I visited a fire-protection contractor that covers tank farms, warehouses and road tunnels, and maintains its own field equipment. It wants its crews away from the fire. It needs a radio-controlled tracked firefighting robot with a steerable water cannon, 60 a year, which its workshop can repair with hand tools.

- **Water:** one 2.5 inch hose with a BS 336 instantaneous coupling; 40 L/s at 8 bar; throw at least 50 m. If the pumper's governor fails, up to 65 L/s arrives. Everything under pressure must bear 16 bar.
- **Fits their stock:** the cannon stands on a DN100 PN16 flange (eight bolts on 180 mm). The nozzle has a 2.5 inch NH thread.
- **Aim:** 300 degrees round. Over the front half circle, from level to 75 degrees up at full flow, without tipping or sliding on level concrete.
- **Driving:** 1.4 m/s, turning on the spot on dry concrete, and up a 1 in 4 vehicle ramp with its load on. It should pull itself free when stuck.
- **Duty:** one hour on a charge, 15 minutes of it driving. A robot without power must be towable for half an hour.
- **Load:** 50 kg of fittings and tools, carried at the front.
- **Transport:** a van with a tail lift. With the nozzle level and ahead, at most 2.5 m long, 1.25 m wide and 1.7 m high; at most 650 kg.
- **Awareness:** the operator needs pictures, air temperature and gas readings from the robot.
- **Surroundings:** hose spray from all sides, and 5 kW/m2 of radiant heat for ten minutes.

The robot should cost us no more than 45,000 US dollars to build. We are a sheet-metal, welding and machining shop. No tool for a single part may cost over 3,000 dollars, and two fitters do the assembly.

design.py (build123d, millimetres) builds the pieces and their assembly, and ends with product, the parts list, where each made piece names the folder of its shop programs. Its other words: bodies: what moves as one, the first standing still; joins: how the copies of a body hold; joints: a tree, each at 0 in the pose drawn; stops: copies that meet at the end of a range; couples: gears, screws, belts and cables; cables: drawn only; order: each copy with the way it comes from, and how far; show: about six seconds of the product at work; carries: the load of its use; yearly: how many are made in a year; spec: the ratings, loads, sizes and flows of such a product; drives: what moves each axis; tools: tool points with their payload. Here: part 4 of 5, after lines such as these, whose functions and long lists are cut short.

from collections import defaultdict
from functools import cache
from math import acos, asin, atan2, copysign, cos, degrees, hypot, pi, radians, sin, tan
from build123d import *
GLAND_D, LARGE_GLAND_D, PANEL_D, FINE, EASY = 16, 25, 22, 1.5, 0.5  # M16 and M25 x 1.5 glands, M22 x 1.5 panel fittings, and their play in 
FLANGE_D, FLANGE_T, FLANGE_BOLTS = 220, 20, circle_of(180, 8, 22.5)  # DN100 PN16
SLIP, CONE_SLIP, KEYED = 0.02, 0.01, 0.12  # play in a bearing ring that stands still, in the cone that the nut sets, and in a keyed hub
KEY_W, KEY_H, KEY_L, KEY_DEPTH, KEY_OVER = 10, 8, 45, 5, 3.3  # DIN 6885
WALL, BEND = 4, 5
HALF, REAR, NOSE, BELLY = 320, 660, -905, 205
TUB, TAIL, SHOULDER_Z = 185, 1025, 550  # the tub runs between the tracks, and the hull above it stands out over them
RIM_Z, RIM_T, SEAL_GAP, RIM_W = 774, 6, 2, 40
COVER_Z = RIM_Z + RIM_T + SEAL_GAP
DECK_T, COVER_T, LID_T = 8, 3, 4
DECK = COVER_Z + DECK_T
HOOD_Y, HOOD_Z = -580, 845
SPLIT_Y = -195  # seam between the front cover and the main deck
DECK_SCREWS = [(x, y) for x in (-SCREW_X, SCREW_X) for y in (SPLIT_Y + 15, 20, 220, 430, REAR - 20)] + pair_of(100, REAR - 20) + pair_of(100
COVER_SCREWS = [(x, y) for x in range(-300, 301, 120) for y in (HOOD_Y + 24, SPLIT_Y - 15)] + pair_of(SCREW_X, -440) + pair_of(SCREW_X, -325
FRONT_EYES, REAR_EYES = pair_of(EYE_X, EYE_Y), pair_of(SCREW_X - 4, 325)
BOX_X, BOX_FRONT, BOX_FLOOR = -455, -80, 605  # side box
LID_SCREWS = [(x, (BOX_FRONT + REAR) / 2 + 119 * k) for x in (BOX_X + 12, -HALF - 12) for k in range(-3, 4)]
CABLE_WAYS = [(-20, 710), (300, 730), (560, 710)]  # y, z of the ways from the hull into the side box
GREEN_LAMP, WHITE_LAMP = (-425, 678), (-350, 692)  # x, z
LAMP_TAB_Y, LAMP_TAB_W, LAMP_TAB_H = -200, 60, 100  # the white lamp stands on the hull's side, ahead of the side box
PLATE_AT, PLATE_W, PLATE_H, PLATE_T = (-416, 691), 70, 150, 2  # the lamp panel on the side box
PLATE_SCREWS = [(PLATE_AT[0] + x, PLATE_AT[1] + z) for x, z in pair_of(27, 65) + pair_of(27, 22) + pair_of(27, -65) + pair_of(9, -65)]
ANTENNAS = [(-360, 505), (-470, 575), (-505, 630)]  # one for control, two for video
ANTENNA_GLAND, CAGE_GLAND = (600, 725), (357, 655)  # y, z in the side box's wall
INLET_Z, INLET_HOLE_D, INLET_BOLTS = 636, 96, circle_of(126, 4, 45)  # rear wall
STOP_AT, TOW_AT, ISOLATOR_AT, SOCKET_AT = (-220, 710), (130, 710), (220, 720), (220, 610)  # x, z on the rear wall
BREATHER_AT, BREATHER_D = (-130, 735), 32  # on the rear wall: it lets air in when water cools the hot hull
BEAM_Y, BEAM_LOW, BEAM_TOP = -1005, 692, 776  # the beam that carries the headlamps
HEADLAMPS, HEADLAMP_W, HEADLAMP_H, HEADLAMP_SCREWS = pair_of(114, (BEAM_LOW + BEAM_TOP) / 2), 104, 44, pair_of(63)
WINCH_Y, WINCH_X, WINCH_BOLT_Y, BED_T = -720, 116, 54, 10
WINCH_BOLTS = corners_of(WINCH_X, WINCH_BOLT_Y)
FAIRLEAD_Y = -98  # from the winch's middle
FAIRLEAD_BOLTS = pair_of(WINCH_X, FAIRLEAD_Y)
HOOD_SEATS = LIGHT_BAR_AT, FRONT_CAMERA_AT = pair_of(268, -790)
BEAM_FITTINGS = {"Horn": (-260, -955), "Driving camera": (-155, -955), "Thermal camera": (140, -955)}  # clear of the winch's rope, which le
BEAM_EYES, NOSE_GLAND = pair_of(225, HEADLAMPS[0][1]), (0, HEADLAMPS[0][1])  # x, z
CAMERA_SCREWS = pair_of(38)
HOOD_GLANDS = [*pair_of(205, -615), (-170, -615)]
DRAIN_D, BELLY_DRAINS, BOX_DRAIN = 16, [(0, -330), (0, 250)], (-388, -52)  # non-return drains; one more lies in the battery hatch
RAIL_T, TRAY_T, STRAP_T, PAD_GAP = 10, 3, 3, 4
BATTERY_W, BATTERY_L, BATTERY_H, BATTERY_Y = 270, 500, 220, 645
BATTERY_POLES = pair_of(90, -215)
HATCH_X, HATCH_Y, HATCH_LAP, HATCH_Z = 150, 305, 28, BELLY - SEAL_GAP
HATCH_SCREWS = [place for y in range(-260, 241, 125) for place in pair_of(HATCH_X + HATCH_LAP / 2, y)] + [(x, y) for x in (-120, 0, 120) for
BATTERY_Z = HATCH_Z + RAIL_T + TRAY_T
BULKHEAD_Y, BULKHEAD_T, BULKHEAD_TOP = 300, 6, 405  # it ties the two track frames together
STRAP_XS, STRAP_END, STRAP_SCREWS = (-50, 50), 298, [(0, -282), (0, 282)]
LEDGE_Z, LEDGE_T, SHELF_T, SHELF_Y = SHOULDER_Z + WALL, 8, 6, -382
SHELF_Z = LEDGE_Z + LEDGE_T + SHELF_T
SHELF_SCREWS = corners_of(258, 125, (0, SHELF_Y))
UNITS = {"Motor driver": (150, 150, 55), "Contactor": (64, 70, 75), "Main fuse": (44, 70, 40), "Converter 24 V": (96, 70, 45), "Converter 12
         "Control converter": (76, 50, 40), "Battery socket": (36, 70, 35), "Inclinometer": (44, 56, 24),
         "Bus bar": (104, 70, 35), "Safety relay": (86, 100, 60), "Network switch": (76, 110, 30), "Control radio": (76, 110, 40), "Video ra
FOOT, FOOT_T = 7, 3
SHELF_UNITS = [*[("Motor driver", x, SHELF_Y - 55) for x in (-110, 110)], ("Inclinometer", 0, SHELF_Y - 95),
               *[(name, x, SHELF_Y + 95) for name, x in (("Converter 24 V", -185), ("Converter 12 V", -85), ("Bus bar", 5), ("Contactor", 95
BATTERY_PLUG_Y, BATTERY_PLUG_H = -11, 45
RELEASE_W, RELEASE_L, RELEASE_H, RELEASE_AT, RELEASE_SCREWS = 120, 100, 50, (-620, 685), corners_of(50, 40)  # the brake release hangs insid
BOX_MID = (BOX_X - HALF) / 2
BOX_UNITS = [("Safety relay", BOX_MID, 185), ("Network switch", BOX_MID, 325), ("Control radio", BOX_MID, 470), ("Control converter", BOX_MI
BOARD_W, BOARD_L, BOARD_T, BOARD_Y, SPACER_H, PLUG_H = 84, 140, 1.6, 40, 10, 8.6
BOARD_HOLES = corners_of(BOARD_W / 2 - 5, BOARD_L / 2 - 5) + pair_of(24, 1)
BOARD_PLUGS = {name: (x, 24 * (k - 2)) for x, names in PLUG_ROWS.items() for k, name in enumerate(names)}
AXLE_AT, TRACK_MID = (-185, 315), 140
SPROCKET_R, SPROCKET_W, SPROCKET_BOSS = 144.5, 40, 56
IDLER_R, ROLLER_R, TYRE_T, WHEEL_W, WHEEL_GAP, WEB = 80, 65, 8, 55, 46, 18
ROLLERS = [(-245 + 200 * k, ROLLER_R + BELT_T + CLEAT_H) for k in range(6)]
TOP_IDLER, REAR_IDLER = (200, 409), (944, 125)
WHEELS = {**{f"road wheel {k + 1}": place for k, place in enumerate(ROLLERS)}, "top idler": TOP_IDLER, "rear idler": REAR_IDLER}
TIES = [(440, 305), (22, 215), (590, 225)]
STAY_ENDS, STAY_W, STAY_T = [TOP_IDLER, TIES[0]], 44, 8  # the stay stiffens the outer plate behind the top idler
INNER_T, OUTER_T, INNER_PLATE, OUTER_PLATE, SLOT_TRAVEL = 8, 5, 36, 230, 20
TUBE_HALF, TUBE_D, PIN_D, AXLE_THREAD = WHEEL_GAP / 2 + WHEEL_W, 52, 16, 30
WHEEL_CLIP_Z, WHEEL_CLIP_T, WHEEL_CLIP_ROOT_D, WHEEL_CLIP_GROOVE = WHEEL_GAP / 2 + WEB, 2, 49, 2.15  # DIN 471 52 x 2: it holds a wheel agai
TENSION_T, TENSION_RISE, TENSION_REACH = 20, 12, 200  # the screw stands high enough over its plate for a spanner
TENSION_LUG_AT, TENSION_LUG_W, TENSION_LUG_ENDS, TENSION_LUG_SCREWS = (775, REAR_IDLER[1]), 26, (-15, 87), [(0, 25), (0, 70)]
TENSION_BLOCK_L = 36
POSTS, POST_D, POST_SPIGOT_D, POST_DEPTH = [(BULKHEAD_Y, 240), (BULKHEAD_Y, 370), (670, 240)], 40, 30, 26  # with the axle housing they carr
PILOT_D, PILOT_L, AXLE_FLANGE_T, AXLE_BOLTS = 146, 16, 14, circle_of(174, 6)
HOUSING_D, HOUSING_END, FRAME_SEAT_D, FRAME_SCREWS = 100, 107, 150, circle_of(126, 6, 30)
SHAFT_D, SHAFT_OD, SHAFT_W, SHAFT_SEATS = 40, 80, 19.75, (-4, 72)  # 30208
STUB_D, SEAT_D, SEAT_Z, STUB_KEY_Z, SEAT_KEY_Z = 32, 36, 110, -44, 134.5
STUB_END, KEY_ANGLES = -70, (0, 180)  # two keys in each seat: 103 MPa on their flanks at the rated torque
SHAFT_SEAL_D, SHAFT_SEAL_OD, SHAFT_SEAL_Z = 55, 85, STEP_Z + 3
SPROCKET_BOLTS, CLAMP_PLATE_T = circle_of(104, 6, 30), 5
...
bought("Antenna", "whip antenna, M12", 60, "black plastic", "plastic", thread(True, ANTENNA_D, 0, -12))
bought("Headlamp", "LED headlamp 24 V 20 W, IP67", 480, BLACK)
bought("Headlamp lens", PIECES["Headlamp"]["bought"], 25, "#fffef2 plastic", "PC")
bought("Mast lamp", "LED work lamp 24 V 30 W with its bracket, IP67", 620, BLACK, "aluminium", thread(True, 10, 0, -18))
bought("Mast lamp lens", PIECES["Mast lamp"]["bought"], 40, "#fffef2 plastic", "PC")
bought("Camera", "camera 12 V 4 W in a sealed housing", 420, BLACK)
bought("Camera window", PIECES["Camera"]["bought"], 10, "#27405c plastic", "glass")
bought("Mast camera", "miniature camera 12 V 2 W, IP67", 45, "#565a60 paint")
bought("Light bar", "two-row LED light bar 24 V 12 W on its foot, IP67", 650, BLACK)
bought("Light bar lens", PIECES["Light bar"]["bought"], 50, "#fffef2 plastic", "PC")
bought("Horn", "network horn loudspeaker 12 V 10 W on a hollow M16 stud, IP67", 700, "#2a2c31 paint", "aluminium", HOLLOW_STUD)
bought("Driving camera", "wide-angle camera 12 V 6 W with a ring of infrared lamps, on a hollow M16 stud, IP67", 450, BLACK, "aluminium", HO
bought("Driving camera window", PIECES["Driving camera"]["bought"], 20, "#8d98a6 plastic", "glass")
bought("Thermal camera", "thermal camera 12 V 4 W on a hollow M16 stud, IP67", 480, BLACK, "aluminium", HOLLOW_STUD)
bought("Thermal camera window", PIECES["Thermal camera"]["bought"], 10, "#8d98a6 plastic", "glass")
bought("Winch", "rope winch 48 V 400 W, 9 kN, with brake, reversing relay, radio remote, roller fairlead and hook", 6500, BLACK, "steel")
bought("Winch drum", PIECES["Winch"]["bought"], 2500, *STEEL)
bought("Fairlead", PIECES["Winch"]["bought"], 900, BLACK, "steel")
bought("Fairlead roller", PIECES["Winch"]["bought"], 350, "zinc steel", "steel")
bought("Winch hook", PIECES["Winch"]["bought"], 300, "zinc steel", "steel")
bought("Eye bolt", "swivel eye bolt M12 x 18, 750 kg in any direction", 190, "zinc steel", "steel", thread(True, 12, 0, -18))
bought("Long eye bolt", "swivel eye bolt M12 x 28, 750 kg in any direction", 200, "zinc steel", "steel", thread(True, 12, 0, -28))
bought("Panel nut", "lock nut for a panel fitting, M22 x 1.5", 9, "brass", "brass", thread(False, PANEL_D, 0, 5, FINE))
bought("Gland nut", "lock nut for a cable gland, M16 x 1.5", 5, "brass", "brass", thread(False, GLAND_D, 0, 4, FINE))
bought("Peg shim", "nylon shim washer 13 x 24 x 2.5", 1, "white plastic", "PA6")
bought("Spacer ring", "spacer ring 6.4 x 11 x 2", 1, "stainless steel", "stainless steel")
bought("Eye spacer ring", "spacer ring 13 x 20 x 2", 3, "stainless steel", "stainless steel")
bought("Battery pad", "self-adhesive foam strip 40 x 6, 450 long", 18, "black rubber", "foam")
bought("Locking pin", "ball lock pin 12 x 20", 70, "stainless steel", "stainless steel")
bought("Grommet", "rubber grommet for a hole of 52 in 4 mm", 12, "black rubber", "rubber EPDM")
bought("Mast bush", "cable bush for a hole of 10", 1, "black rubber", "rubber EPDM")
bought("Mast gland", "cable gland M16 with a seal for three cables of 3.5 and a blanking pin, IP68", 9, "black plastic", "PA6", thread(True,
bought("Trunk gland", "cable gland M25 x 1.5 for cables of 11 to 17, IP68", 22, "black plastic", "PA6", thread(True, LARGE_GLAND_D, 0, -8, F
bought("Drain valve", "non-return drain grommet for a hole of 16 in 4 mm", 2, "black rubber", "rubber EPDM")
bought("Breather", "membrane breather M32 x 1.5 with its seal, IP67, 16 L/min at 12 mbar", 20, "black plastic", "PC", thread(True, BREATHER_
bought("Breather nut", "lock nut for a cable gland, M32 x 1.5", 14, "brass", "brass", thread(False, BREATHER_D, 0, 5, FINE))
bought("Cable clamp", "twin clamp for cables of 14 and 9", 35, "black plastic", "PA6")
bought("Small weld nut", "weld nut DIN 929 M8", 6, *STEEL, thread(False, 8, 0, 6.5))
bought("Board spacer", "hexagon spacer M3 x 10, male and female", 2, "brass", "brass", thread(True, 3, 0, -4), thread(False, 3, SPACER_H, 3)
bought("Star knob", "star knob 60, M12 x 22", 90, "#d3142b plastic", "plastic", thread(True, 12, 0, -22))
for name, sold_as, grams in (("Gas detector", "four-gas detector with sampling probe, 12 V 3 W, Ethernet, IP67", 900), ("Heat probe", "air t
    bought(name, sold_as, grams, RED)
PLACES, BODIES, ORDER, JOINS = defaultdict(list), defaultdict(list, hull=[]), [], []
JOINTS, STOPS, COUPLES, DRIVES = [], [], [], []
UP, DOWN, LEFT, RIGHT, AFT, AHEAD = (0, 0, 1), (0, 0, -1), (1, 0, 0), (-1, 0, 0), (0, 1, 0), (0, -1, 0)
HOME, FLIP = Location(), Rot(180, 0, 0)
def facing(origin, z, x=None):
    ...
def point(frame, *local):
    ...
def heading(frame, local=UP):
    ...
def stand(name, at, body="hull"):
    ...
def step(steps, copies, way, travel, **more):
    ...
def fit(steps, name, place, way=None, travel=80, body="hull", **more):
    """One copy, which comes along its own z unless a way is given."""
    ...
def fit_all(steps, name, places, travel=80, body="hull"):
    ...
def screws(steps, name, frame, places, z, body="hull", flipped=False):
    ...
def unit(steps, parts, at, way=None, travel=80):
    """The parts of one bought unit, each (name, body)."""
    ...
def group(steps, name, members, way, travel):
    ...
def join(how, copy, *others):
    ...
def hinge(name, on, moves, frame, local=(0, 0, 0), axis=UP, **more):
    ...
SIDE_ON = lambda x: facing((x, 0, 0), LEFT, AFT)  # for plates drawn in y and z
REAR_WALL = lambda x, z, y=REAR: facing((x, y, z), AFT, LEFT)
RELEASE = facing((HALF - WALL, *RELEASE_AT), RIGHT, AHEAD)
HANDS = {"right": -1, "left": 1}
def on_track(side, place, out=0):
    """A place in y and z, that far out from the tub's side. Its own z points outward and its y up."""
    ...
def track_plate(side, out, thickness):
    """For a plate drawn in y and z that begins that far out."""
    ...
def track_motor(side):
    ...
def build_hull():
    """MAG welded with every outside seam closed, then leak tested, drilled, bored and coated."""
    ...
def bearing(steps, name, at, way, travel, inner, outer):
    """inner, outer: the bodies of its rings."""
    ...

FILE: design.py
def build_drive(hand, side):
    """Axle housing and shaft are built on the bench and pushed into the tub. Reducer and motor are lowered in and slid onto the shaft."""
    frame = on_track(side, AXLE_AT)
    out, back, sprocket, rotor, steps = heading(frame), heading(frame, DOWN), f"{hand} sprocket", f"{hand} rotor", []
    at = lambda z: frame * Pos(0, 0, z)
    housing = fit(steps, "Axle housing", frame)
    join("press", housing, *[fit(steps, "Shaft bearing cup", at(z), way, 60) for z, way in zip(SHAFT_SEATS, (back, out))])
    spindle = []  # the outer cone slides over the inner seat and is pressed home on the bare shaft
    shaft = fit(spindle, "Drive shaft", frame, body=sprocket)
    join("press", shaft, fit(spindle, "Shaft bearing cone", at(SHAFT_SEATS[1]), back, 160, sprocket))
    join("press", shaft, fit(spindle, "Seal sleeve", frame, out, 110, sprocket))  # with retaining compound, which seals it
    group(steps, f"{hand} shaft", spindle, out, 210)
    fit(steps, "Shaft bearing cone", at(SHAFT_SEATS[0]), back, 100, sprocket)
    fit(steps, "Shaft nut", at(SHAFT_SEATS[0] - 9), back, body=sprocket)
    join("press", fit(steps, "Shaft seal", at(SHAFT_SEAL_Z), travel=110), housing)
    for size, z in ((STUB_D, STUB_KEY_Z), (SEAT_D, SEAT_KEY_Z)):
        for seat in (frame * Rot(0, 0, angle) for angle in KEY_ANGLES):
            join("press", fit(steps, "Shaft key", seat * Pos(size / 2 - KEY_DEPTH, 0, z), heading(seat, LEFT), 120, sprocket), shaft)
    fit(steps, "Axle O ring", at(-10), back, 80)
    group(ORDER, f"{hand} axle", steps, out, 130)
    screws(ORDER, "Cap screw M12x30", frame, AXLE_BOLTS, AXLE_FLANGE_T)
    steps, inline = [], track_motor(side)
    gears = [stand("Reducer housing", frame * Rot(0, 0, 90 - 90 * side)), stand("Reducer output", frame, sprocket), stand("Reducer pinion", inline, rotor)]
    step(steps, gears, AHEAD, 80)
    motor = unit(steps, [("Track motor stator", "hull"), ("Track motor rotor", rotor), ("Track brake", "hull"), ("Track encoder", "hull")], inline)
    screws(steps, "Cap screw M8x25", inline, MOTOR_SCREWS, MOTOR_FACE + 12)
    ORDER.append({"group": f"{hand} drive", "steps": steps})
    ORDER.append({"put": [f"@{hand} drive"], "path": [[-62 * side, 0, 0], [0, 0, 280], [0, 150, 0], [0, 0, 300]]})
    screws(ORDER, "Cap screw M8x50", frame, REDUCER_SCREWS, REDUCER_SEAT_Z)
    hinge(f"{hand} drive", "hull", sprocket, frame, (0, 0, TRACK_MID), (0, 0, side))
    hinge(rotor, "hull", rotor, inline, (0, 0, MOTOR_FACE))
    COUPLES.append({"follows": rotor, "drive": f"{hand} drive", "ratio": TRACK_RATIO, "between": [gears[2], gears[1]], "unit": True})
    DRIVES.append({"joint": f"{hand} drive", "by": motor[:2], "rated": 260, "peak": 520, "speed": 600, "brake": True})  # 9.5 N m at the motor and 92% in the reducer


def build_wheel(steps, name, frame, idler):
    """A pair of tyred wheels on one tube, with its bearings, axle and spacer."""
    members, out, back = [], heading(frame), heading(frame, DOWN)
    middle = frame * Pos(0, 0, TRACK_MID)
    tube = fit(members, "Hub tube", middle, body=name)
    rings, tyres = [], []
    for turn in (HOME, FLIP):
        at = middle * turn * Pos(0, 0, WHEEL_GAP / 2)
        rim = fit(members, "Idler" if idler else "Road wheel", at, body=name)
        tyres.append(fit(members, "Idler tyre" if idler else "Road tyre", at, body=name))
        join("snap", fit(members, "Wheel circlip", middle * turn * Pos(0, 0, WHEEL_CLIP_Z + WHEEL_CLIP_GROOVE - WHEEL_CLIP_T), travel=50, body=name), tube)
        rings.append(bearing(members, "Wheel bearing", middle * turn * Pos(0, 0, TUBE_HALF - 12), None, 30, "hull", name))
        join("press", tube, rim, rings[-1][1])
        join("glue", tyres[-1], rim)
    fit(members, "Wheel axle", frame, back, 220)
    fit(members, "Axle spacer", frame, travel=30)
    group(steps, name, members, out, 230)
    hinge(name, "hull", name, middle, axis=(0, 0, round(out[0])))
    return tyres[0]


def build_track(hand, side):
    """The inner plate takes its wheels on the bench and is bolted to axle housing and posts. Then come belt, sprocket and outer plate."""
    frame, out, back, sprocket = on_track(side, AXLE_AT), (side, 0, 0), (-side, 0, 0), f"{hand} sprocket"
    axles, face = [*ROLLERS, TOP_IDLER, *TIES], OUTER_PLATE + OUTER_T
    outside = lambda place, z=0: on_track(side, place, face + z)
    inside = lambda place, z=0: on_track(side, place, INNER_PLATE - z) * Rot(0, 180, 0)

    def plate_with_lug(name, start, thickness, at):
        members = []
        fit(members, name, track_plate(side, start, thickness))
        fit(members, "Tension lug", at(TENSION_LUG_AT), travel=30)
        screws(members, "Cap screw M8x20", at(TENSION_LUG_AT), TENSION_LUG_SCREWS, -thickness, flipped=True)
        return members

    def tensioner(steps, at):
        """The screw pushes the block, and with it the axle, along the slot; the nut locks it."""
        ahead = lambda y: facing(at((y, REAR_IDLER[1]), TENSION_RISE).position, AHEAD, UP)
        fit(steps, "Tension block", at(REAR_IDLER), travel=40)
        fit(steps, "Nut M10", ahead(TENSION_LUG_AT[0] - TENSION_LUG_W / 2), heading(at(REAR_IDLER)), 40)
        fit(steps, "Hex bolt M10x200", ahead(REAR_IDLER[0] - TENSION_BLOCK_L / 2 - TENSION_REACH), travel=TENSION_REACH + 5)
        fit(steps, "Long axle bolt", at(REAR_IDLER, TENSION_T), travel=50)

    steps = plate_with_lug("Inner plate", INNER_PLATE, INNER_T, inside)
    tyres = [build_wheel(steps, f"{hand} {name}", on_track(side, place), "idler" in name) for name, place in WHEELS.items()]
    fit_all(steps, "Frame tie", [on_track(side, place) for place in TIES], 230)
    fit_all(steps, "Axle bolt", [inside(place) for place in axles], 30)
    tensioner(steps, inside)
    group(ORDER, f"{hand} frame", steps, out, 200)
    screws(ORDER, "Axle bolt", frame, FRAME_SCREWS, INNER_PLATE + INNER_T)
    fit_all(ORDER, "Cap screw M12x30", [on_track(side, place, INNER_PLATE + INNER_T) for place in POSTS], 35)
    belt = stand("Track belt", SIDE_ON(side * (TUB + TRACK_MID)))
    ORDER.append({"put": [belt], "in_place": "wound"})
    fit(ORDER, "Sprocket hub", frame, travel=160, body=sprocket)
    wheel = fit(ORDER, "Sprocket", on_track(side, AXLE_AT, TRACK_MID), travel=150, body=sprocket)
    seat = TRACK_MID + SPROCKET_W / 2
    fit(ORDER, "Sprocket plate", on_track(side, AXLE_AT, seat), travel=100, body=sprocket)
    screws(ORDER, "Hex bolt M10x55", frame, SPROCKET_BOLTS, seat + CLAMP_PLATE_T, sprocket)
    fit(ORDER, "Lock nut M20", on_track(side, AXLE_AT, seat + CLAMP_PLATE_T), body=sprocket)
    group(ORDER, f"{hand} outer plate", plate_with_lug("Outer plate", OUTER_PLATE, OUTER_T, outside), out, 50)
    fit(ORDER, "Frame stay", track_plate(side, face, STAY_T), out, 30)
    fit_all(ORDER, "Stay bolt", [outside(place, STAY_T) for place in STAY_ENDS], 40)
    fit_all(ORDER, "Axle bolt", [outside(place) for place in axles if place not in STAY_ENDS], 30)
    tensioner(ORDER, outside)
    COUPLES.extend({"follows": f"{hand} {name}", "drive": f"{hand} drive", "between": [tyre, wheel], "belt": belt} for name, tyre in zip(WHEELS, tyres))


def fit_unit(steps, name, at, travel):
    unit(steps, [(part, "hull") for part in [name] + ["Battery plug"] * (name == "Battery socket")], at, travel=travel)
    screws(steps, "Cap screw M4x8", at, feet_of(name), FOOT_T)

def fit_with_nut(steps, name, nut, at, travel, wall=WALL, path=None):
    """A fitting in a plain hole, locked from behind. path: the nut's way out, where it is not straight."""
    fit(steps, name, at, travel=travel)
    behind = at * Pos(0, 0, -wall) * FLIP
    if path:
        steps.append({"put": [stand(nut, behind)], "path": path})
    else:
        fit(steps, nut, behind, travel=45 if nut == "Panel nut" else 15)


def fit_camera(at, body="hull"):
    unit(ORDER, [("Camera", body), ("Camera window", body)], at, travel=30)
    screws(ORDER, "Cap screw M4x8", at, CAMERA_SCREWS, 4, body)


def build_electrics():
    for y, z in CABLE_WAYS:
        join("snap", fit(ORDER, "Grommet", SIDE_ON(-HALF) * Pos(y, z), travel=20), "Right hull side-1")
    for wall, places in (("Belly-1", [Pos(x, y, BELLY) for x, y in BELLY_DRAINS]), ("Side box-1", [Pos(*BOX_DRAIN, BOX_FLOOR)])):
        join("snap", wall, *[fit(ORDER, "Drain valve", at, DOWN, 10) for at in places])
    pack, hatch = [], Pos(0, BATTERY_Y, HATCH_Z)
    plate = fit(pack, "Battery hatch", hatch * Pos(0, 0, -WALL))
    rails = fit_all(pack, "Battery rail", [hatch * Pos(x, 0) for x in STRAP_XS], 30)
    join("weld", plate, *rails)
    join("weld", fit(pack, "Battery tray", hatch * Pos(0, 0, RAIL_T)), *rails)
    join("snap", plate, fit(pack, "Drain valve", hatch * Pos(0, 0, -WALL), DOWN, 10))
    fit(pack, "Battery", Pos(0, BATTERY_Y, BATTERY_Z))
    for x in STRAP_XS:
        padded, strap = [], hatch * Pos(x, 0, RAIL_T)
        join("glue", fit(padded, "Battery strap", strap), fit(padded, "Battery pad", Pos(x, BATTERY_Y, BATTERY_Z + BATTERY_H + PAD_GAP) * FLIP, travel=20))
        group(pack, f"strap {x}", padded, UP, 260)
        screws(pack, "Cap screw M8x12", strap, STRAP_SCREWS, STRAP_T)
    fit(pack, "Hatch gasket", hatch, travel=280)
    fit_all(pack, "Spacer ring", [hatch * Pos(x, y) for x, y in HATCH_SCREWS], 10)
    group(ORDER, "battery pack", pack, DOWN, 280)
    screws(ORDER, "Button screw M6x16", hatch, HATCH_SCREWS, -WALL, flipped=True)
    shelf = []
    fit(shelf, "Driver shelf", Pos(0, 0, SHELF_Z - SHELF_T))
    for name, x, y in SHELF_UNITS:
        fit_unit(shelf, name, Pos(x, y, SHELF_Z), 100)
    group(ORDER, "driver shelf", shelf, UP, 350)
    screws(ORDER, "Cap screw M6x12", HOME, SHELF_SCREWS, SHELF_Z)
    ORDER.append({"put": [stand("Brake release", RELEASE)], "path": [[-100, 0, 0], [0, 220, 0], [0, 0, 300]]})
    screws(ORDER, "Button screw M4x10", RELEASE, RELEASE_SCREWS, -WALL, flipped=True)
    floor = BOX_FLOOR + WALL
    board = Pos(BOX_MID, BOARD_Y, floor)
    fit_all(ORDER, "Board spacer", [board * Pos(x, y) for x, y in BOARD_HOLES], 260)
    fit(ORDER, "Controller board", board * Pos(0, 0, SPACER_H), travel=250)
    screws(ORDER, "Cap screw M3x6", board, BOARD_HOLES, SPACER_H + BOARD_T)
    for name, x, y in BOX_UNITS:
        fit_unit(ORDER, name, Pos(x, y, floor), 250)
    for name, place in (("Stop button", STOP_AT), ("Tow switch", TOW_AT), ("Isolator", ISOLATOR_AT), ("Charging socket", SOCKET_AT)):
        fit_with_nut(ORDER, name, "Panel nut", REAR_WALL(*place), 60)
    fit_with_nut(ORDER, "Breather", "Breather nut", REAR_WALL(*BREATHER_AT), 20, path=[[0, -100, 0], [0, 0, 200]])
    front = facing((0, BOX_FRONT, 0), AHEAD, LEFT)
    fit(ORDER, "Lamp panel", front, travel=30)
    screws(ORDER, "Button screw M4x10", front, PLATE_SCREWS, PLATE_T)
    for name, nut, (x, z) in (("Green lamp", "Panel nut", GREEN_LAMP), ("Cable gland", "Gland nut", WHITE_LAMP)):
        fit_with_nut(ORDER, name, nut, facing((x, BOX_FRONT, z), AHEAD, LEFT), 80, path=[[0, 45, 0], [BOX_MID - x, 0, 0], [0, 0, 150]])
    fit_with_nut(ORDER, "White lamp", "Panel nut", facing((WHITE_LAMP[0], LAMP_TAB_Y, WHITE_LAMP[1]), AHEAD, LEFT), 40)
    for place in (ANTENNA_GLAND, CAGE_GLAND):
        fit_with_nut(ORDER, "Mast gland", "Gland nut", facing((BOX_X, *place), RIGHT, AHEAD), 30, path=[[18, 0, 0], [0, 0, 20], [42, 0, 0], [0, 0, 200]])
    fit_with_nut(ORDER, "Mast gland", "Gland nut", facing((NOSE_GLAND[0], NOSE, NOSE_GLAND[1]), AHEAD, LEFT), 30)
    for x, y in HOOD_GLANDS:
        fit_with_nut(ORDER, "Cable gland", "Gland nut", Pos(x, y, HOOD_Z), 30, path=[[0, 0, -100], [0, 150, 0], [0, 0, 200]])
    for x, z in HEADLAMPS:
        fit_with_nut(ORDER, "Cable gland", "Gland nut", facing((x, NOSE, z), AHEAD, LEFT), 130, path=[[0, 440, 0], [0, 0, 200]])


PAN_BASE = PAN_FACE.location
TURRET = Rot(0, 0, PAN)
PAN_SWIVEL = TURRET * PAN_BASE
TILT_SWIVEL = TURRET * TILT_FACE.location
JUNCTION = TURRET * Pos(*JUNCTION_AT, BRACKET_TOP)
MOTORS = {}  # the frame of each axis's motor
POST_FOOT = TILT_SWIVEL * facing((POST_X, POST_SEAT, WORM_Z), AFT, LEFT)
CANNON = TURRET * facing((0, TILT_Y, TILT_Z), (0, -cos(radians(TILT)), sin(radians(TILT))), LEFT)
NOZZLE = CANNON * Pos(0, -DROP, 0)


def build_deck():
    fit(ORDER, "Deck gasket", Pos(0, 0, RIM_Z + RIM_T), travel=120)
    for name, places in (("Spacer ring", DECK_SCREWS + COVER_SCREWS + LID_SCREWS), ("Eye spacer ring", REAR_EYES)):
        fit_all(ORDER, name, [Pos(x, y, RIM_Z + RIM_T) for x, y in places], 10)
    steps, pipe, pedestal = [], [], []
    deck = fit(steps, "Main deck", Pos(0, 0, COVER_Z))
    walls = [fit(steps, "Plinth wall", Pos(0, 0, DECK) * Rot(0, 0, angle), travel=100) for angle in (0, 180)]
    join("weld", deck, *walls)
    join("weld", *walls)
    join("weld", fit(steps, "Plinth top", Pos(0, 0, PLINTH_Z - PLINTH_T)), *walls)
    join("weld", fit(pipe, "Feed pipe", HOME), fit(pipe, "Feed flange", Pos(0, 0, FEED_FLANGE_Z)), fit(pipe, "Inlet", REAR_WALL(0, INLET_Z)))
    fit(pipe, "Feed O ring", Pos(0, 0, PLINTH_Z + FEED_RING_Z), travel=20)
    group(steps, "feed pipe", pipe, DOWN, 150)
    column = fit(pedestal, "Pedestal", PAN_BASE)
    join("weld", column, fit(pedestal, "Pedestal flange", Pos(0, 0, PLINTH_Z), DOWN, 40))
    group(steps, "pedestal", pedestal, UP, 40)
    screws(steps, "Hex bolt M16x50", HOME, FLANGE_BOLTS, PLINTH_Z + FLANGE_T)
    fit_all(steps, "Mast gland", [Pos(x, y, COVER_Z) * Rot(0, 180, 0) for x, y in MASTS], 30)
    ORDER.append({"group": "main deck", "steps": steps})
    ORDER.append({"put": ["@main deck"], "path": [[0, 0, 2], [0, -100, 0], [0, 0, 320]]})  # it is lowered, then slid aft so that the inlet passes through the rear wall
    screws(ORDER, "Button screw M6x16", HOME, DECK_SCREWS, DECK)
    collar, at = [], REAR_WALL(0, INLET_Z)
    fit(collar, "Tie collar", at)
    fit(collar, "Inlet O ring", at * Pos(0, 0, TIE_COLLAR_T / 2), travel=20)
    group(ORDER, "collar", collar, AFT, 70)
    fit_all(ORDER, "Wide washer", [at * Pos(x, y, TIE_COLLAR_T) for x, y in INLET_BOLTS], 50)
    screws(ORDER, "Cap screw M8x30", at, INLET_BOLTS, TIE_COLLAR_T + WASHER_T)
    fit(ORDER, "Relief valve", at * Pos(0, 0, INLET_LAND_L + 4) * Rot(0, 0, 90))
    fit(ORDER, "Hose coupling", at * Pos(0, 0, INLET_LAND_L + 4 + RELIEF_L))
    fit_all(ORDER, "Cable gland", [Pos(x, y, PLINTH_Z) for x, y in (SENSOR_GLAND, VALVE_GLAND)] + [Pos(x, y, DECK) for x, y in (VIDEO_GLAND, LOOP_GLAND)], 30)
    fit(ORDER, "Mast gland", Pos(*COAX_GLAND, DECK), travel=30)
    fit(ORDER, "Trunk gland", Pos(*TRUNK_GLAND, DECK), travel=30)
    fit_all(ORDER, "Mist jet", [Pos(x, y, PLINTH_Z) for x, y in JETS], 30)
    return column


def outward(base, angle, reach, z):
    return base * Rot(0, 0, angle) * facing((reach, 0, z), LEFT, AFT)


def build_swivel(steps, axis, frame, turn, column, inner, outer, motor_side):
    """After the cover, bearing, key, housing, wheel, circlip, seal and worm drive go onto the inner member in that order. turn: how far the housing stands from the wheel's zero."""
    onto, worm, inner_frame = heading(frame, DOWN), f"{axis} worm", frame * Rot(0, 0, turn)
    rings = bearing(steps, "Swivel bearing", frame * Pos(0, 0, RACE_Z), onto, 70, inner, outer)
    join("press", rings[0], column)
    for seat in (inner_frame * Rot(0, 0, angle) for angle in WHEEL_KEY_ANGLES):
        join("press", fit(steps, "Wheel key", seat * Pos(RACE_D / 2 - WHEEL_KEY["depth"], 0, WHEEL_KEY_Z), heading(seat, LEFT), 30, inner), column)
    housing = fit(steps, "Gear housing", frame, onto, 80, outer)
    join("press", rings[1], housing)
    wheel = fit(steps, "Worm wheel", inner_frame, onto, 60, inner)
    join("snap", fit(steps, "Swivel circlip", inner_frame * Pos(0, 0, WHEEL_Z - 2.5), onto, 40, inner), column)
    for z in reversed(NOSE_RING_ZS):
        fit(steps, "Swivel O ring", frame * Pos(0, 0, z), onto, 25, inner)
    join("snap", fit(steps, "Swivel guide ring", frame * Pos(0, 0, NOSE_GUIDE_Z), onto, 15, inner), column)
    drive_end, free_end = frame * worm_end(motor_side).location, frame * worm_end(-motor_side).location
    spin = Rot(0, 0, -WHEEL_TEETH * turn)
    middle = drive_end * Pos(0, 0, -WORM_HALF) * spin
    screw = fit(steps, "Worm", middle, travel=200, body=worm, lead=WORM_LEAD, at=point(middle, 0, 0, 0))
    for end in (drive_end, free_end):
        rings = bearing(steps, "Worm bearing", end * Pos(0, 0, WORM_SEAT - WORM_HALF), None, 70, worm, outer)
        join("press", rings[0], screw)
    fit(steps, "Worm cap", free_end, travel=60, body=outer)
    encoder = free_end * Pos(0, 0, CAP_T)
    unit(steps, [("Worm encoder", outer), ("Encoder hub", worm)], encoder, travel=65)
    fit(steps, "Set screw", outward(encoder, 0, (TAIL_D - SLIP) / 2 + 5, SET_SCREW_Z), travel=10, body=worm)
    screws(steps, "Cap screw M5x25", free_end, END_SCREWS, CAP_T + 6, outer)
    fit(steps, "Motor plate", drive_end, travel=20, body=outer)
    screws(steps, "Cap screw M5x16", drive_end, END_SCREWS, MOTOR_PLATE_T - 5.5, outer)
    face = drive_end * Pos(0, 0, MOTOR_PLATE_T)
    MOTORS[axis] = face * Rot(0, 0, -90 * (motor_side > 0))  # its sockets look up
    motor = [stand(f"{axis.capitalize()} {name}", at, body) for name, at, body in (("motor", MOTORS[axis], outer), ("motor shaft", face * spin, worm), ("gearhead", face, outer))]
    step(steps, motor, heading(face), 30)
    screws(steps, "Cap screw M5x70", face, GEARMOTOR_SCREWS, GEARHEAD_L, outer)
    for angle in SWITCH_ANGLES:
        for name, reach in (("End switch", SHOULDER_D / 2 + SWITCH_GAP), ("Switch nut", SWIVEL_R)):
            fit(steps, name, outward(frame, angle, reach, SWITCH_Z), travel=40, body=outer)
    fit(steps, "Grease nipple", outward(frame, GREASE_ANGLE, HOUSING_R, WORM_Z), travel=15, body=outer)
    hinge(worm, outer, worm, frame, (0, WORM_Y, WORM_Z), LEFT)
    COUPLES.append({"follows": worm, "drive": axis, "ratio": -motor_side * WHEEL_TEETH, "between": [screw, wheel]})
    return motor[:2]


def build_junction():
    """Box, glands, bracket and cable clamp are put together on the bench."""
    steps = []
    unit(steps, [("Junction box", "turret"), ("Junction box lid", "turret")], JUNCTION)
    for wall, along, size in JUNCTION_ENTRIES:
        fit(steps, "Cable gland" if size == GLAND_D else "Trunk gland", JUNCTION * wall.location * Pos(along, 0), travel=20, body="turret")
    fit(steps, "Box bracket", TURRET, DOWN, 30, "turret")
    screws(steps, "Cap screw M5x16", JUNCTION, JUNCTION_SCREWS, -BRACKET_T, "turret", True)
    clamp = TURRET * facing((CABLE_CLAMP_X, BRACKET_END, CABLE_CLAMP_Z), AFT, LEFT)
    fit(steps, "Cable clamp", clamp, travel=20, body="turret")
    screws(steps, "Cap screw M6x40", clamp, [(0, 0)], CABLE_CLAMP_T, "turret")
    fit(steps, "Lock nut M6", clamp * Pos(0, 0, -BRACKET_T) * FLIP, travel=20, body="turret")
    group(ORDER, "junction box", steps, heading(TURRET, AFT), 60)
    screws(ORDER, "Cap screw M6x16", PAN_SWIVEL * radial_plane(0).location, BRACKET_SCREWS, SEAT_X + BRACKET_T, "turret")


def build_monitor(column):
    stop_pin, pinned = fit(ORDER, "Stop pin", outward(PAN_BASE, STOP_PIN_ANGLE, NECK_D / 2 - STOP_PIN_DEPTH, STOP_PIN_Z), travel=20), []
    join("press", stop_pin, column)
    pan_cover = fit(pinned, "Bearing cover", PAN_SWIVEL, body="turret")
    limit_pin = fit(pinned, "Limit pin", PAN_SWIVEL * Rot(0, 0, STOP_PIN_ANGLE + 180) * Pos(LIMIT_R, 0, SWIVEL_L + 0.5), travel=20, body="turret")
    join("press", pan_cover, limit_pin)
    group(ORDER, "pan cover", pinned, UP, 110)
    pan_motor = build_swivel(ORDER, "pan", PAN_SWIVEL, PAN, column, "hull", "turret", 1)
    loop = []
    casting = fit(loop, "Waterway", TURRET, body="turret")
    for name, frame in (("pan bush", PAN_SWIVEL), ("tilt bush", TILT_SWIVEL)):
        lining = []
        join("glue", fit(lining, "Seal bush", frame, body="turret"), casting)  # with retaining compound, which also keeps the two metals apart
        fit(lining, "Bush O ring", frame * Pos(0, 0, BUSH_RING_Z), heading(frame, DOWN), 15, "turret")
        group(loop, name, lining, heading(frame), 30)
    group(ORDER, "waterway", loop, UP, 60)
    for x, y in SWIVEL_SCREWS:  # they come in sideways, between the cover and the flange
        ORDER.append({"put": [stand("Button screw M8x80", PAN_SWIVEL * Pos(x, y, COVER_END), "turret")], "path": [[0, 0, -82], heading(PAN_SWIVEL, (3 * x, 3 * y, 0))]})
    head, loaded = [], []
    kink = Vector(0, -sin(radians(KINK)), cos(radians(KINK)))
    elbows = [fit(head, "Weld elbow 90", CANNON * facing((-ELBOW_R, 0, 0), LEFT, kink), body="cannon"),
              fit(head, f"Weld elbow {KINK}", CANNON * facing(kink * ELBOW_R, kink, kink.cross(Vector(LEFT))), travel=30, body="cannon")]
    outlet = fit(head, "Outlet spigot", TILT_SWIVEL, heading(TILT_SWIVEL, DOWN), 30, "cannon")
    join("weld", elbows[0], outlet, elbows[1])
    join("weld", elbows[1], fit(head, "Nozzle nipple", NOZZLE, travel=30, body="cannon"))
    tilt_cover = fit(loaded, "Tilt cover", TILT_SWIVEL, body="turret")
    screws(loaded, "Button screw M8x80", TILT_SWIVEL, SWIVEL_SCREWS, COVER_END, "turret")  # they stand in the cover before it goes on, and are driven home last
    group(head, "tilt cover", loaded, heading(TILT_SWIVEL, DOWN), 110)
    tilt_motor = build_swivel(head, "tilt", TILT_SWIVEL, 0, outlet, "cannon", "turret", -1)
    ORDER.append({"group": "tilt swivel", "steps": head})
    ORDER.append({"put": ["@tilt swivel"], "path": [point(TURRET, BUSH_L + BUSH_COLLAR_T, 0, 0), point(TURRET, 0, -250, 0)]})
    for name, angle in zip(("Pressure sensor", "Mist valve"), PORT_ANGLES):
        fit(ORDER, name, PAN_BASE * Rot(0, 0, angle) * facing((NECK_D / 2, 0, PORT_Z), LEFT, UP), travel=30)
    fit(ORDER, "Cable post", POST_FOOT, travel=20, body="turret")
    build_junction()
    STOPS.extend({"joint": "pan", "at": round(end, 2), "between": [stop_pin, limit_pin]} for end in PAN_STOPS)
    STOPS.extend({"joint": "tilt", "at": end, "between": [outlet, tilt_cover]} for end in TILT_RANGE)
    hinge("pan", "hull", "turret", Pos(0, 0, PAN_Z), range=[round(end, 2) for end in PAN_STOPS])
    hinge("tilt", "turret", "cannon", CANNON, (TILT_X + RACE_Z, 0, 0), RIGHT, range=list(TILT_RANGE))
    # 0.64 N m at the motor, 90% in the gearhead and 35% in the worm; the drivers limit the peak.
    # The recoil crosses the pan axis, which its worm holds. The tilt motor's brake holds 15 N m at the worm, where even a worm without friction asks 3.8.
    # The controller holds the nozzle above -8 degrees within 40 of straight ahead (the jet would hit the hood) and beyond 105 (radio guard), and above 35 beyond 135 (antennas, masts).
    # The relief valve holds the water to 10 bar, with or without power; the tilt then asks 210 N m. From pressure, aim and the inclinometer's roll and pitch the controller
    # works out the jet's moment about each edge of the tracks, and raises the jet before that passes two thirds of the weight's. On the level the robot stands where friction is 0.4 or more.
    DRIVES.append({"joint": "pan", "by": pan_motor, "rated": 130, "peak": 200, "speed": 27, "brake": False})
    DRIVES.append({"joint": "tilt", "by": tilt_motor, "rated": 250, "peak": 280, "speed": 13, "brake": True})


def build_nozzle():
    ahead, behind, steps, stem, slider = heading(NOZZLE), heading(NOZZLE, DOWN), [], [], []
    at = lambda z, y=0: NOZZLE * Pos(0, y, z)
    barrel = fit(steps, "Barrel", NOZZLE, body="cannon")
    join("press", barrel, fit(stem, "Straightener", NOZZLE, body="cannon"))
    fit(stem, "Baffle stem", NOZZLE, travel=30, body="cannon")
    group(steps, "stem", stem, behind, 280)
    fit(steps, "Nozzle gasket", at(SPIDER_Z - GASKET_T), behind, 40, "cannon")
    fit(steps, "Baffle", NOZZLE, travel=40, body="cannon")
    group(ORDER, "barrel", steps, ahead, 40)
    join("clamp", fit(ORDER, "Nozzle clamp", at(CLAMP_Z), travel=240, body="cannon"), barrel)
    fit(ORDER, "Cap screw M6x40", NOZZLE * facing((CLAMP_EAR, CLAMP_SCREW_Y, CLAMP_Z + CLAMP_T / 2), LEFT), travel=45, body="cannon")
    join("snap", fit(ORDER, "Guide ring", at(GUIDE_ZS[0]), travel=180, body="cannon"), barrel)
    fit(ORDER, "Sleeve O ring", at(BARREL_RING_Z), travel=50, body="cannon")
    join("snap", fit(ORDER, "Guide ring", at(GUIDE_ZS[1]), travel=40, body="cannon"), barrel)
    actuator = [stand("Sleeve actuator", NOZZLE, "cannon"), stand("Actuator rod", at(0, ROD_Y), "sleeve")]
    step(ORDER, actuator, heading(NOZZLE, AFT), 60)
    fit(ORDER, "Camera bracket", NOZZLE, heading(NOZZLE, AFT), 80, "cannon")
    screws(ORDER, "Cap screw M5x30", NOZZLE, ACTUATOR_SCREWS, CLAMP_Z - WALL, "cannon", True)
    sleeve = fit(slider, "Spray sleeve", NOZZLE, body="sleeve")
    fit(slider, "Sleeve lug", at(BELL_Z - ROD_LUG_T), heading(NOZZLE, AFT), 40, "sleeve")
    screws(slider, "Cap screw M5x16", NOZZLE, ROD_LUG_SCREWS, BELL_Z - ROD_LUG_T, "sleeve", True)
    group(ORDER, "sleeve", slider, ahead, 190)
    fit(ORDER, "Lock nut M8", at(BELL_Z, ROD_Y), travel=90, body="sleeve")
    join("snap", fit(ORDER, "Bumper", NOZZLE, travel=60, body="sleeve"), sleeve)
    fit_camera(NOZZLE * facing((0, CAMERA_Y, CAMERA_Z), AFT, LEFT), "cannon")
    JOINTS.append({"name": "spray", "type": "slide", "on": "cannon", "moves": "sleeve", "at": point(NOZZLE, 0, 0, SLEEVE_Z), "axis": ahead, "range": [-STROKE, 0]})
    STOPS.extend([{"joint": "spray", "at": -STROKE, "between": [sleeve, barrel]}, {"joint": "spray", "at": 0, "between": actuator[::-1]}])
    DRIVES.append({"joint": "spray", "by": actuator, "rated": 750, "peak": 900, "speed": 6, "brake": False})


def build_mast(x, y):
    side, steps = (1 if x > 0 else -1), []
    foot = fit(steps, "Mast foot", Pos(x, y, DECK))
    mast = fit(steps, "Mast", Pos(x, y, DECK + MAST_FOOT_T), travel=30)
    join("weld", mast, foot)
    if side < 0:
        join("weld", mast, fit(steps, "Beacon tab", Pos(x, y, BEACON_Z), travel=270))
    join("weld", mast, fit(steps, "Mast shelf", Pos(x, y, MAST_SHELF_Z), UP, 160), fit(steps, "Mast cap", Pos(x, y, MAST_TOP), travel=30))
    group(ORDER, f"mast {side}", steps, UP, 40)
    join("press", mast, *fit_all(ORDER, "Mast bush", [facing((x, y + MAST_D / 2, z), AFT) for z in MAST_HOLES], 15))  # they guard the cables; the gland under the mast seals the hull
    for a, b in FOOT_SCREWS:
        ORDER.append({"put": [stand("Cap screw M6x16", Pos(x + a, y + b, DECK + MAST_FOOT_T))], "path": [[0, 0, 160], [4 * a, 4 * b, 0]]})
    camera = Pos(x + MAST_CAMERA[0], y + MAST_CAMERA[1], MAST_SHELF_Z + MAST_SHELF_T) * Rot(0, 0, 90 + 90 * side)
    fit(ORDER, "Mast camera", camera, travel=30)
    screws(ORDER, "Cap screw M4x8", camera, MAST_CAMERA_SCREWS, 4)
    if side < 0:
        fit_with_nut(ORDER, "Beacon", "Thin nut M12", Pos(x + BEACON_AT[0], y, BEACON_Z + MAST_SHELF_T), 15, MAST_SHELF_T)
    unit(ORDER, [("Mast lamp", "hull"), ("Mast lamp lens", "hull")], Pos(x, y, MAST_TOP + MAST_CAP_T), travel=40)

def build_outside():
    fit(ORDER, "Front cover", Pos(0, 0, COVER_Z), travel=70)
    screws(ORDER, "Button screw M6x12", HOME, COVER_SCREWS, COVER_Z + COVER_T)
    lid = []
    fit(lid, "Box lid", Pos(0, 0, COVER_Z))
    for x, y in ANTENNAS:
        fit_with_nut(lid, "Antenna", "Thin nut M12", Pos(x, y, COVER_Z + LID_T), 30, LID_T)
    group(ORDER, "box lid", lid, UP, 80)
    screws(ORDER, "Button screw M6x12", HOME, LID_SCREWS, COVER_Z + LID_T)
    for name, places, z in (("Eye bolt", FRONT_EYES, HOOD_Z), ("Long eye bolt", REAR_EYES, DECK)):  # the rings turn into the plane of the sling's legs
        fit_all(ORDER, name, [Pos(x, y, z) * Rot(0, 0, round(degrees(atan2(y, x)))) for x, y in places], 40)
    fit_unit(ORDER, "Video radio", Pos(*VIDEO_AT, DECK) * Rot(0, 0, 90), 60)
    fit(ORDER, "Radio guard", HOME, travel=160)
    screws(ORDER, "Button screw M6x10", HOME, GUARD_SCREWS, DECK + GUARD_T)
    for x, y in MASTS:
        build_mast(x, y)
    bed = Pos(0, WINCH_Y, HOOD_Z + BED_T)
    rollers = [stand("Fairlead roller", bed * facing((-DRUM_HALF + 0.5, FAIRLEAD_Y, z), LEFT)) for z in ROLLER_ZS]
    step(ORDER, [stand("Winch", bed), stand("Winch drum", bed * facing((0, 0, WINCH_AXIS), LEFT)), stand("Fairlead", bed), *rollers, stand("Winch hook", bed)], UP, 60)
    screws(ORDER, "Cap screw M8x16", bed, WINCH_BOLTS + FAIRLEAD_BOLTS, 8)
    fit_camera(Pos(*FRONT_CAMERA_AT, HOOD_Z))
    bar = Pos(*LIGHT_BAR_AT, HOOD_Z)
    unit(ORDER, [("Light bar", "hull"), ("Light bar lens", "hull")], bar, travel=30)
    screws(ORDER, "Cap screw M4x8", bar, CAMERA_SCREWS, 4)
    for name, place in BEAM_FITTINGS.items():
        at = Pos(*place, BEAM_TOP)
        unit(ORDER, [(part, "hull") for part in (name, f"{name} window") if part in PIECES], at, travel=20)
        fit(ORDER, "Gland nut", at * Pos(0, 0, -WALL) * FLIP, travel=15)
    fit_all(ORDER, "Eye bolt", [facing((x, BEAM_Y, z), AHEAD, UP) for x, z in BEAM_EYES], 30)  # for lashing
    for x, z in HEADLAMPS:
        lamp = facing((x, BEAM_Y, z), AHEAD, LEFT)
        unit(ORDER, [("Headlamp", "hull"), ("Headlamp lens", "hull")], lamp)
        screws(ORDER, "Button screw M4x10", lamp, HEADLAMP_SCREWS, 5)


CAGE = facing((BOX_X, *REEL_AT), RIGHT, AHEAD)
CAGE_FRONT = facing((BOX_X, REEL_AT[0] - CAGE_PANEL_X, REEL_AT[1]), AHEAD, LEFT)


def build_cage():
    """The outer disc comes off with the knob, for the instruments' plugs."""
    shell, post = [], []
    disc = fit(shell, "Inner carrier disc", CAGE)
    join("weld", disc, fit(shell, "Cage hood", CAGE * Pos(0, 0, REEL_T), travel=30), fit(shell, "Cage panel", CAGE_FRONT, RIGHT, 30))
    group(ORDER, "cage", shell, RIGHT, 100)
    join("weld", fit(post, "Carrier flange", CAGE * Pos(0, 0, REEL_T)), fit(post, "Carrier spindle", CAGE, travel=20))
    group(ORDER, "carrier", post, RIGHT, 180)
    screws(ORDER, "Cap screw M8x25", CAGE, REEL_SCREWS, REEL_T + REEL_FLANGE_T)
    for name, ((out, up), *sizes) in INSTRUMENTS.items():
        at = CAGE_FRONT * Pos(-out, up, CAGE_PANEL_T)
        fit(ORDER, name, at, travel=120)
        screws(ORDER, "Cap screw M5x70", at, instrument_screws(name), INSTRUMENT_DEPTH)
    fit(ORDER, "Outer carrier disc", CAGE * Pos(0, 0, REEL_W), travel=20)
    fit(ORDER, "Star knob", CAGE * Pos(0, 0, REEL_W + REEL_T), travel=30)


def build_basket():
    """TIG welded and coated, then hung on the pegs and pinned."""
    steps, hooks, foot = [], {}, BASKET_LOW + RIM_D / 2
    low = fit(steps, "Basket rim", Pos(0, 0, BASKET_LOW))
    floor = fit(steps, "Basket floor", Pos(0, 0, foot), travel=20)
    wall = fit(steps, "Basket wall", Pos(0, 0, foot), travel=20)
    back = fit(steps, "Basket back", facing((0, BASKET_REAR, foot), AHEAD, LEFT), AFT, 40)
    high = fit(steps, "Basket rim", Pos(0, 0, BASKET_HIGH), travel=20)
    join("weld", wall, low, high, floor, back)
    join("weld", back, low, high, floor)
    for x in (-1, 1):
        join("weld", fit(steps, "Basket rib", Pos(x * RIB_X, BASKET_FRONT - (BASKET_T + RIB_T) / 2, foot), AHEAD, 40), wall)
        join("weld", fit(steps, "Basket tie", facing((x * TIE_X, BASKET_REAR - RIM_D / 2, BASKET_HIGH), AHEAD, LEFT), UP, 30), high)
        hooks[x] = fit(steps, "Basket hook", SIDE_ON(x * (HOOK_X + HOOK_T / 2) - HOOK_T / 2), AFT, 40)
        join("weld", hooks[x], back)
    for k, side in enumerate((-1, 1)):  # the shims are chosen to leave 0.5 of play
        join("glue", fit(ORDER, "Peg shim", facing((side * LUG_X, PEG_Y, PEG_Z), (-side, 0, 0)), travel=30), f"Basket lug-{k + 1}")
    ORDER.append({"group": "basket", "steps": steps})
    ORDER.append({"put": ["@basket"], "path": [[0, 0, 14], [0, -120, 0]]})
    for side in (-1, 1):
        join("snap", fit(ORDER, "Locking pin", facing((side * (LUG_X + LUG_T), PEG_Y, LOCK_Z), (side, 0, 0)), travel=40), hooks[side])


build_hull()
for hand, side in HANDS.items():
    build_drive(hand, side)
    build_track(hand, side)
build_electrics()
build_monitor(build_deck())
build_nozzle()
build_outside()
build_cage()
build_basket()


# ================================================================ cables and hoses
# 51.2 V, 200 A, 400 A peak: battery, plug, main fuse, isolator, contactor, bus bar, in 35 mm2. The loads take 165 A, 373 A at their peaks together.
#     Behind the contactor, each on a fuse of the bus bar: two motor drivers (66 A, 160 A peak, 25 mm2) and the winch (10 A, 30 A starting, 4 mm2).
#     Each driver feeds its motor's phases and reads its Hall sensors through one cable, its encoder through a second, and its brake (24 V, 2 A) through a third.
#     The bus bar's third pole takes the plus from ahead of the contactor, each on a fuse, to the three converters (23 A in all), the charging socket and the brake release's charger.
# 24 V, 5 A, for towing: the brake cables pass through the brake release's changeover contacts. The tow switch on the rear wall lays the brakes on the unit's own battery,
#     which holds them open for 40 minutes whether the main battery is flat, fused out or isolated; its second contact, in series with the stop button, keeps the drives off.
# 24 V, 40 A, for the monitor alone: converter, safety relay, trunk cable (4 mm2), junction box, and a cable each to the pan and tilt motors (21 A, 28 A peak; tilt brake 0.4 A).
#     Each motor's driver switches its brake, if it has one, and feeds its own encoder and end switches from a short-proof 0.2 A supply.
#     The monitor's CAN pair and the actuator's pair go from the board over the safety relay's through terminals into the trunk, and part again in the junction box.
# 24 V, 15 A, for the controls alone: control converter to the controller board (6 A), the safety relay's coil and the contactor's (1 A).
#     The stop button and the radio's stop contacts open the safety relay. That drops the contactor, so that tracks and winch stop and the spring brakes close,
#     and cuts the trunk cable and the sleeve actuator.
#     The board switches headlamps and light bar, mast lamps, signal lamps and mist valve, each behind a fuse of its own; a diode and a capacitor keep its logic and the control radio
#     alive while one blows. It reads the pressure through a short-proof loop and drives the sleeve. One CAN bus, inside the hull, joins the track drivers, the radio and the inclinometer, which shares the radio's supply;
#     a second, fused and proof against 58 V, serves the monitor's motors, so that a burnt trunk cable doesn't stop the tracks.
# 12 V, 10 A: converter to the network switch, which feeds six cameras, the horn, the two instruments and the video radio (70 W).
# Antennas: one coaxial lead to the control radio, two to the video radio.
CABLES = []
DARK, PALE, YELLOW, PLUS, HOSE = "black rubber", "#e2e3c4 rubber", "#d6d83c rubber", "#c62020 rubber", "#e8402c rubber"
SLOTS = [(y, z) for z in (16.5, 5.5, -5.5, -16.5) for y in (-16.5, -5.5, 5.5, 16.5) if hypot(y, z) < 20]  # side by side in a cable way


def cable(diameter, *corners, finish=DARK, body="hull", bend=5):
    """A cable through corner points, bent to so many diameters where there is room. A body's name among them holds for the points after it."""
    stations = []
    for corner in corners:
        if isinstance(corner, str):
            body = corner
        else:
            stations.append((body, Vector(*corner)))
    legs = [b[1] - a[1] for a, b in zip(stations, stations[1:])]
    turns = [0, *[tan(radians(a.get_angle(b)) / 2) for a, b in zip(legs, legs[1:])], 0]
    room = [leg.length / max(a + b, 1e-6) for leg, a, b in zip(legs, turns, turns[1:])]
    through = [(*stations[0], legs[0])]
    for k in range(1, len(legs)):
        (body, corner), reach = stations[k], turns[k] * min(bend * diameter, room[k - 1], room[k])
        through += [(body, corner - legs[k - 1].normalized() * reach, legs[k - 1]), (body, corner + legs[k].normalized() * reach, legs[k])]
    through.append((*stations[-1], legs[-1]))
    through = [here for before, here in zip([None] + through, through) if not before or (here[1] - before[1]).length > 0.5]
    CABLES.append({"d": diameter, "finish": finish, "through": [[body, [round(v, 2) for v in at], [round(v, 4) for v in way.normalized()]] for body, at, way in through]})


def socket(name, across=0, index=0, row=1):
    """A place on top of a unit's socket; the bus bar has a front row, -1, too."""
    x, y = [place[1:] for place in SHELF_UNITS + BOX_UNITS if place[0] == name][index]
    width, length, height = UNITS[name]
    return (x + across, y + row * (length / 2 - 11), (BOX_FLOOR + WALL if x == BOX_MID else SHELF_Z) + height + 10)


def plug(name, along=0):
    x, y = BOARD_PLUGS[name]
    return (BOX_MID + x, BOARD_Y + y + along, BOX_FLOOR + WALL + SPACER_H + BOARD_T + PLUG_H)


def port(number):
    """The network switch's supply, 0, and its ports."""
    return socket("Network switch", 5.5 * number - 28)


def above(place, z):
    return (place[0], place[1], z)


def arch(diameter, start, end, z, **more):
    cable(diameter, start, above(start, z), above(end, z), end, **more)


def from_box(diameter, start, way, slot, towards, *rest, **more):
    """From a plug in the side box through a cable way, and level across the hull to a place in plan."""
    y, z = (a + b for a, b in zip(CABLE_WAYS[way], SLOTS[slot]))
    cable(diameter, start, above(start, z), (-HALF - 32, y, z), (-HALF + 50, y, z), above(towards, z), *rest, **more)


def on(frame, *places):
    return [point(frame, *place) for place in places]


def wire_power():
    minus, plus = ((x, BATTERY_Y + y, BATTERY_Z + BATTERY_H + 16) for x, y in BATTERY_POLES)
    (x, z), behind = ISOLATOR_AT, REAR - 45
    _, plug_x, plug_y = next(place for place in SHELF_UNITS if place[0] == "Battery socket")
    plugged = lambda along: (plug_x, plug_y + BATTERY_PLUG_Y + along, SHELF_Z + UNITS["Battery socket"][2] + BATTERY_PLUG_H)
    low = SHOULDER_Z - 40
    for pole, lane, high, along, finish in ((plus, 150, SHELF_Z + 131, 10, PLUS), (minus, 135, SHELF_Z + 149, -10, DARK)):
        cable(11, pole, above(pole, low), (lane, BULKHEAD_Y, low), (lane, 0, low), (lane, -90, SHELF_Z + 40), (plug_x, -215, high), above(plugged(along), high), plugged(along), finish=finish)
    arch(11, socket("Battery socket", 6), socket("Main fuse", 8), SHELF_Z + 96, finish=PLUS)
    for start, side in ((socket("Main fuse", -8), 5.5), (socket("Contactor", 20), -5.5)):
        cable(11, start, above(start, z), (x + side, 0, z), (x + side, behind, z), finish=PLUS)
    arch(11, socket("Contactor", 4), socket("Bus bar", 10), SHELF_Z + 136, finish=PLUS)
    arch(6, socket("Contactor", -10), socket("Bus bar", 42), SHELF_Z + 111, finish=PLUS)
    start, end, level = socket("Battery socket", -6), socket("Bus bar", -2), SHELF_Z + 78
    cable(11, start, above(start, level), (start[0] - 40, start[1] + 50, level), (end[0] + 40, end[1] + 50, level), above(end, level), end)
    for k, across in enumerate((-20, 26)):
        arch(14, socket("Bus bar", across), socket("Motor driver", -50, k), SHELF_Z + 121)
    arch(6, socket("Bus bar", -42), socket("Converter 12 V", -15), SHELF_Z + 76)
    arch(8, socket("Bus bar", -34), socket("Converter 24 V", 35), SHELF_Z + 94)
    x, z = SOCKET_AT
    end, level = socket("Bus bar", 42, row=-1), RIM_Z - 24
    cable(8, (x, REAR - 30, z), (x, 100, z), (x - 40, -100, level), (end[0] + 60, end[1], level), above(end, level), end)


def wire_tracks():
    for k, side in enumerate(HANDS.values()):
        box, encoder = on(track_motor(side), (0, *MOTOR_TERMINAL[::-1]), (0, 36, BRAKE_END + 8))
        for diameter, across, end, level in ((16, 50, box, SHELF_Z + 150), (5, 25, encoder, SHELF_Z + 130)):
            start = socket("Motor driver", across, k)
            cable(diameter, start, above(start, level), (end[0], SPLIT_Y + 40, level), above(end, SHOULDER_Z - 60), end)
    arch(5, socket("Motor driver", -4, 0), socket("Motor driver", -14, 1), SHELF_Z + 95)
    from_box(5, plug("drives"), 0, 3, socket("Motor driver", -14), socket("Motor driver", -14))


def wire_brakes():
    terminals = [point(RELEASE, 16 * k - 40, RELEASE_L / 2 - 11, RELEASE_H + 10) for k in range(6)]  # from aft
    off, level = lambda terminal, x: (x, *terminal[1:]), RIM_Z - 34
    for k, side in enumerate(HANDS.values()):
        start, end = socket("Motor driver", 64, k), terminals[5 - k]
        cable(4, start, above(start, end[2]), off(end, start[0]), end)
        start, brake, lane = terminals[3 - k], point(track_motor(side), 0, *BRAKE_TERMINAL[::-1]), 200 + 6 * k
        cable(4, start, off(start, lane), (lane, start[1] + 40, level), (lane, -150, level), (120, 60, SHOULDER_Z - 70), above(brake, SHOULDER_Z - 90), brake)
    start = socket("Bus bar", -12, row=-1)
    cable(4, start, above(start, level - 10), (215, terminals[1][1], level - 10), off(terminals[1], 238), terminals[1])
    (x, z), behind = TOW_AT, REAR - 45
    cable(4, (x + 4, behind, z), (x + 4, behind - 100, z), (x + 4, 200, level), (243, -150, level), (243, terminals[0][1] + 40, level), off(terminals[0], 243), terminals[0], bend=3)
    cable(4, (x - 4, behind, z), (x - 4, behind - 40, z), (STOP_AT[0] + 5, behind - 40, z), (STOP_AT[0] + 5, behind, z))

def wire_controls():
    end = socket("Bus bar", -42, row=-1)
    from_box(6, socket("Control converter", 26), 2, 3, (-240, -100), above(end, RIM_Z - 50), end)
    arch(7, socket("Control converter", -26), plug("supply"), RIM_Z - 24)
    arch(4, socket("Control converter", -14), socket("Safety relay", -24), RIM_Z - 32)
    from_box(9, socket("Safety relay", -32), 1, 2, socket("Converter 24 V", -20), socket("Converter 24 V", -20))
    from_box(4, socket("Safety relay", -18), 1, 0, (-150, -100), above(socket("Contactor", -20), RIM_Z - 28), socket("Contactor", -20))
    from_box(5, port(0), 1, 11, socket("Converter 12 V", 10), socket("Converter 12 V", 10))
    x, z = STOP_AT
    from_box(4, socket("Safety relay", 4), 1, 1, (x, REAR - 200), (x, REAR - 100, z), (x, REAR - 45, z))
    arch(5, plug("sleeve"), socket("Safety relay", 12), RIM_Z - 64)
    arch(5, plug("safety"), socket("Safety relay", 19), RIM_Z - 72)
    arch(4, socket("Control radio", 0), socket("Safety relay", 26), RIM_Z - 10)
    arch(5, plug("radio"), socket("Control radio", 22), RIM_Z - 18)
    from_box(5, plug("radio", -5.5), 0, 5, socket("Inclinometer"), socket("Inclinometer"))
    control, *video = [(x, y, COVER_Z + LID_T - 12) for x, y in ANTENNAS]
    start, radio_end = socket("Control radio", -24), VIDEO_AT[0] + UNITS["Video radio"][1] / 2
    cable(3, start, above(start, RIM_Z - 90), above(control, RIM_Z - 24), control)
    for antenna, hole, slot, (x, y) in zip(video, MAST_CABLES[1:], (8, 9), moved_to(MAST_CABLES[1::-1], *COAX_GLAND)):
        gland, way = moved_to([hole], *ANTENNA_GLAND)[0], moved_to([SLOTS[slot]], *CABLE_WAYS[2])[0]
        cable(MAST_CABLE_D, antenna, above(antenna, RIM_Z - 22), (BOX_X - 68, gland[0], gland[1] + 12), (BOX_X - 45, *gland), (BOX_X + 35, *gland), (-HALF - 32, *way), (-HALF + 50, *way),
              (x, y, way[1]), (x, y, DECK + 65), (radio_end, y, DECK + 65))
    for along, (x, z), end in ((-4, GREEN_LAMP, BOX_FRONT + 30), (0, WHITE_LAMP, LAMP_TAB_Y + 30)):
        start = plug("signals", along)
        cable(4, start, above(start, z - along), (x, BOX_FRONT + 52, z), (x, end, z))
    x, y = VIDEO_GLAND
    from_box(8, port(10), 2, 2, (x, y), (x, y, DECK + 65), (radio_end, y - 6, DECK + 65))
    for k, ((out, up), *sizes) in enumerate(INSTRUMENTS.values()):
        (y, z), start = moved_to([MAST_CABLES[k + 1]], *CAGE_GLAND)[0], port(k + 1)
        cable(MAST_CABLE_D, start, above(start, z + 35), (BOX_X + 26, y, z + 35), (BOX_X + 26, y, z), (BOX_X - 50, y, z), *on(CAGE_FRONT, (-out, min(up, -45), -70), (-out, up, -25), (-out, up, CAGE_PANEL_T)), bend=3)


def wire_hood():
    for k, (x, z) in enumerate(HEADLAMPS):
        from_box(5, plug("headlamps", 6 * k - 3), 0, k, (-150, -120), (x, HOOD_Y, z), (x, NOSE + 100, z), (x, BEAM_Y + 48, z))
    for start, way, slot, gland, (x, y), back, rise in ((plug("headlamps", 8), 0, 2, HOOD_GLANDS[0], LIGHT_BAR_AT, 14, BAR_RISE), (port(3), 1, 5, HOOD_GLANDS[1], FRONT_CAMERA_AT, 50, 32)):
        from_box(4, start, way, slot, (-200, -100), above(gland, RIM_Z - 30), above(gland, HOOD_Z + 55), (x, y + 100, HOOD_Z + rise), (x, y + back, HOOD_Z + rise))
    for k, ((x, y), hole) in enumerate(zip(BEAM_FITTINGS.values(), (2, 0, 1))):
        across, z = moved_to(MAST_CABLES, *NOSE_GLAND)[hole]
        from_box(MAST_CABLE_D, port(4 + k), 1, (4, 6, 8)[k], (-170, -100), (across, HOOD_Y, z), (across, NOSE - 36, z), (x * 0.3, y + 12, z), (x * 0.8, y + 8, z), (x, y, z), (x, y, BEAM_TOP - 10), bend=3)
    gland, axis = HOOD_GLANDS[2], HOOD_Z + BED_T + WINCH_AXIS
    start = socket("Bus bar", 3, row=-1)
    cable(9, start, above(start, RIM_Z - 24), above(gland, RIM_Z - 24), above(gland, axis), (gland[0], WINCH_Y + 41, axis))
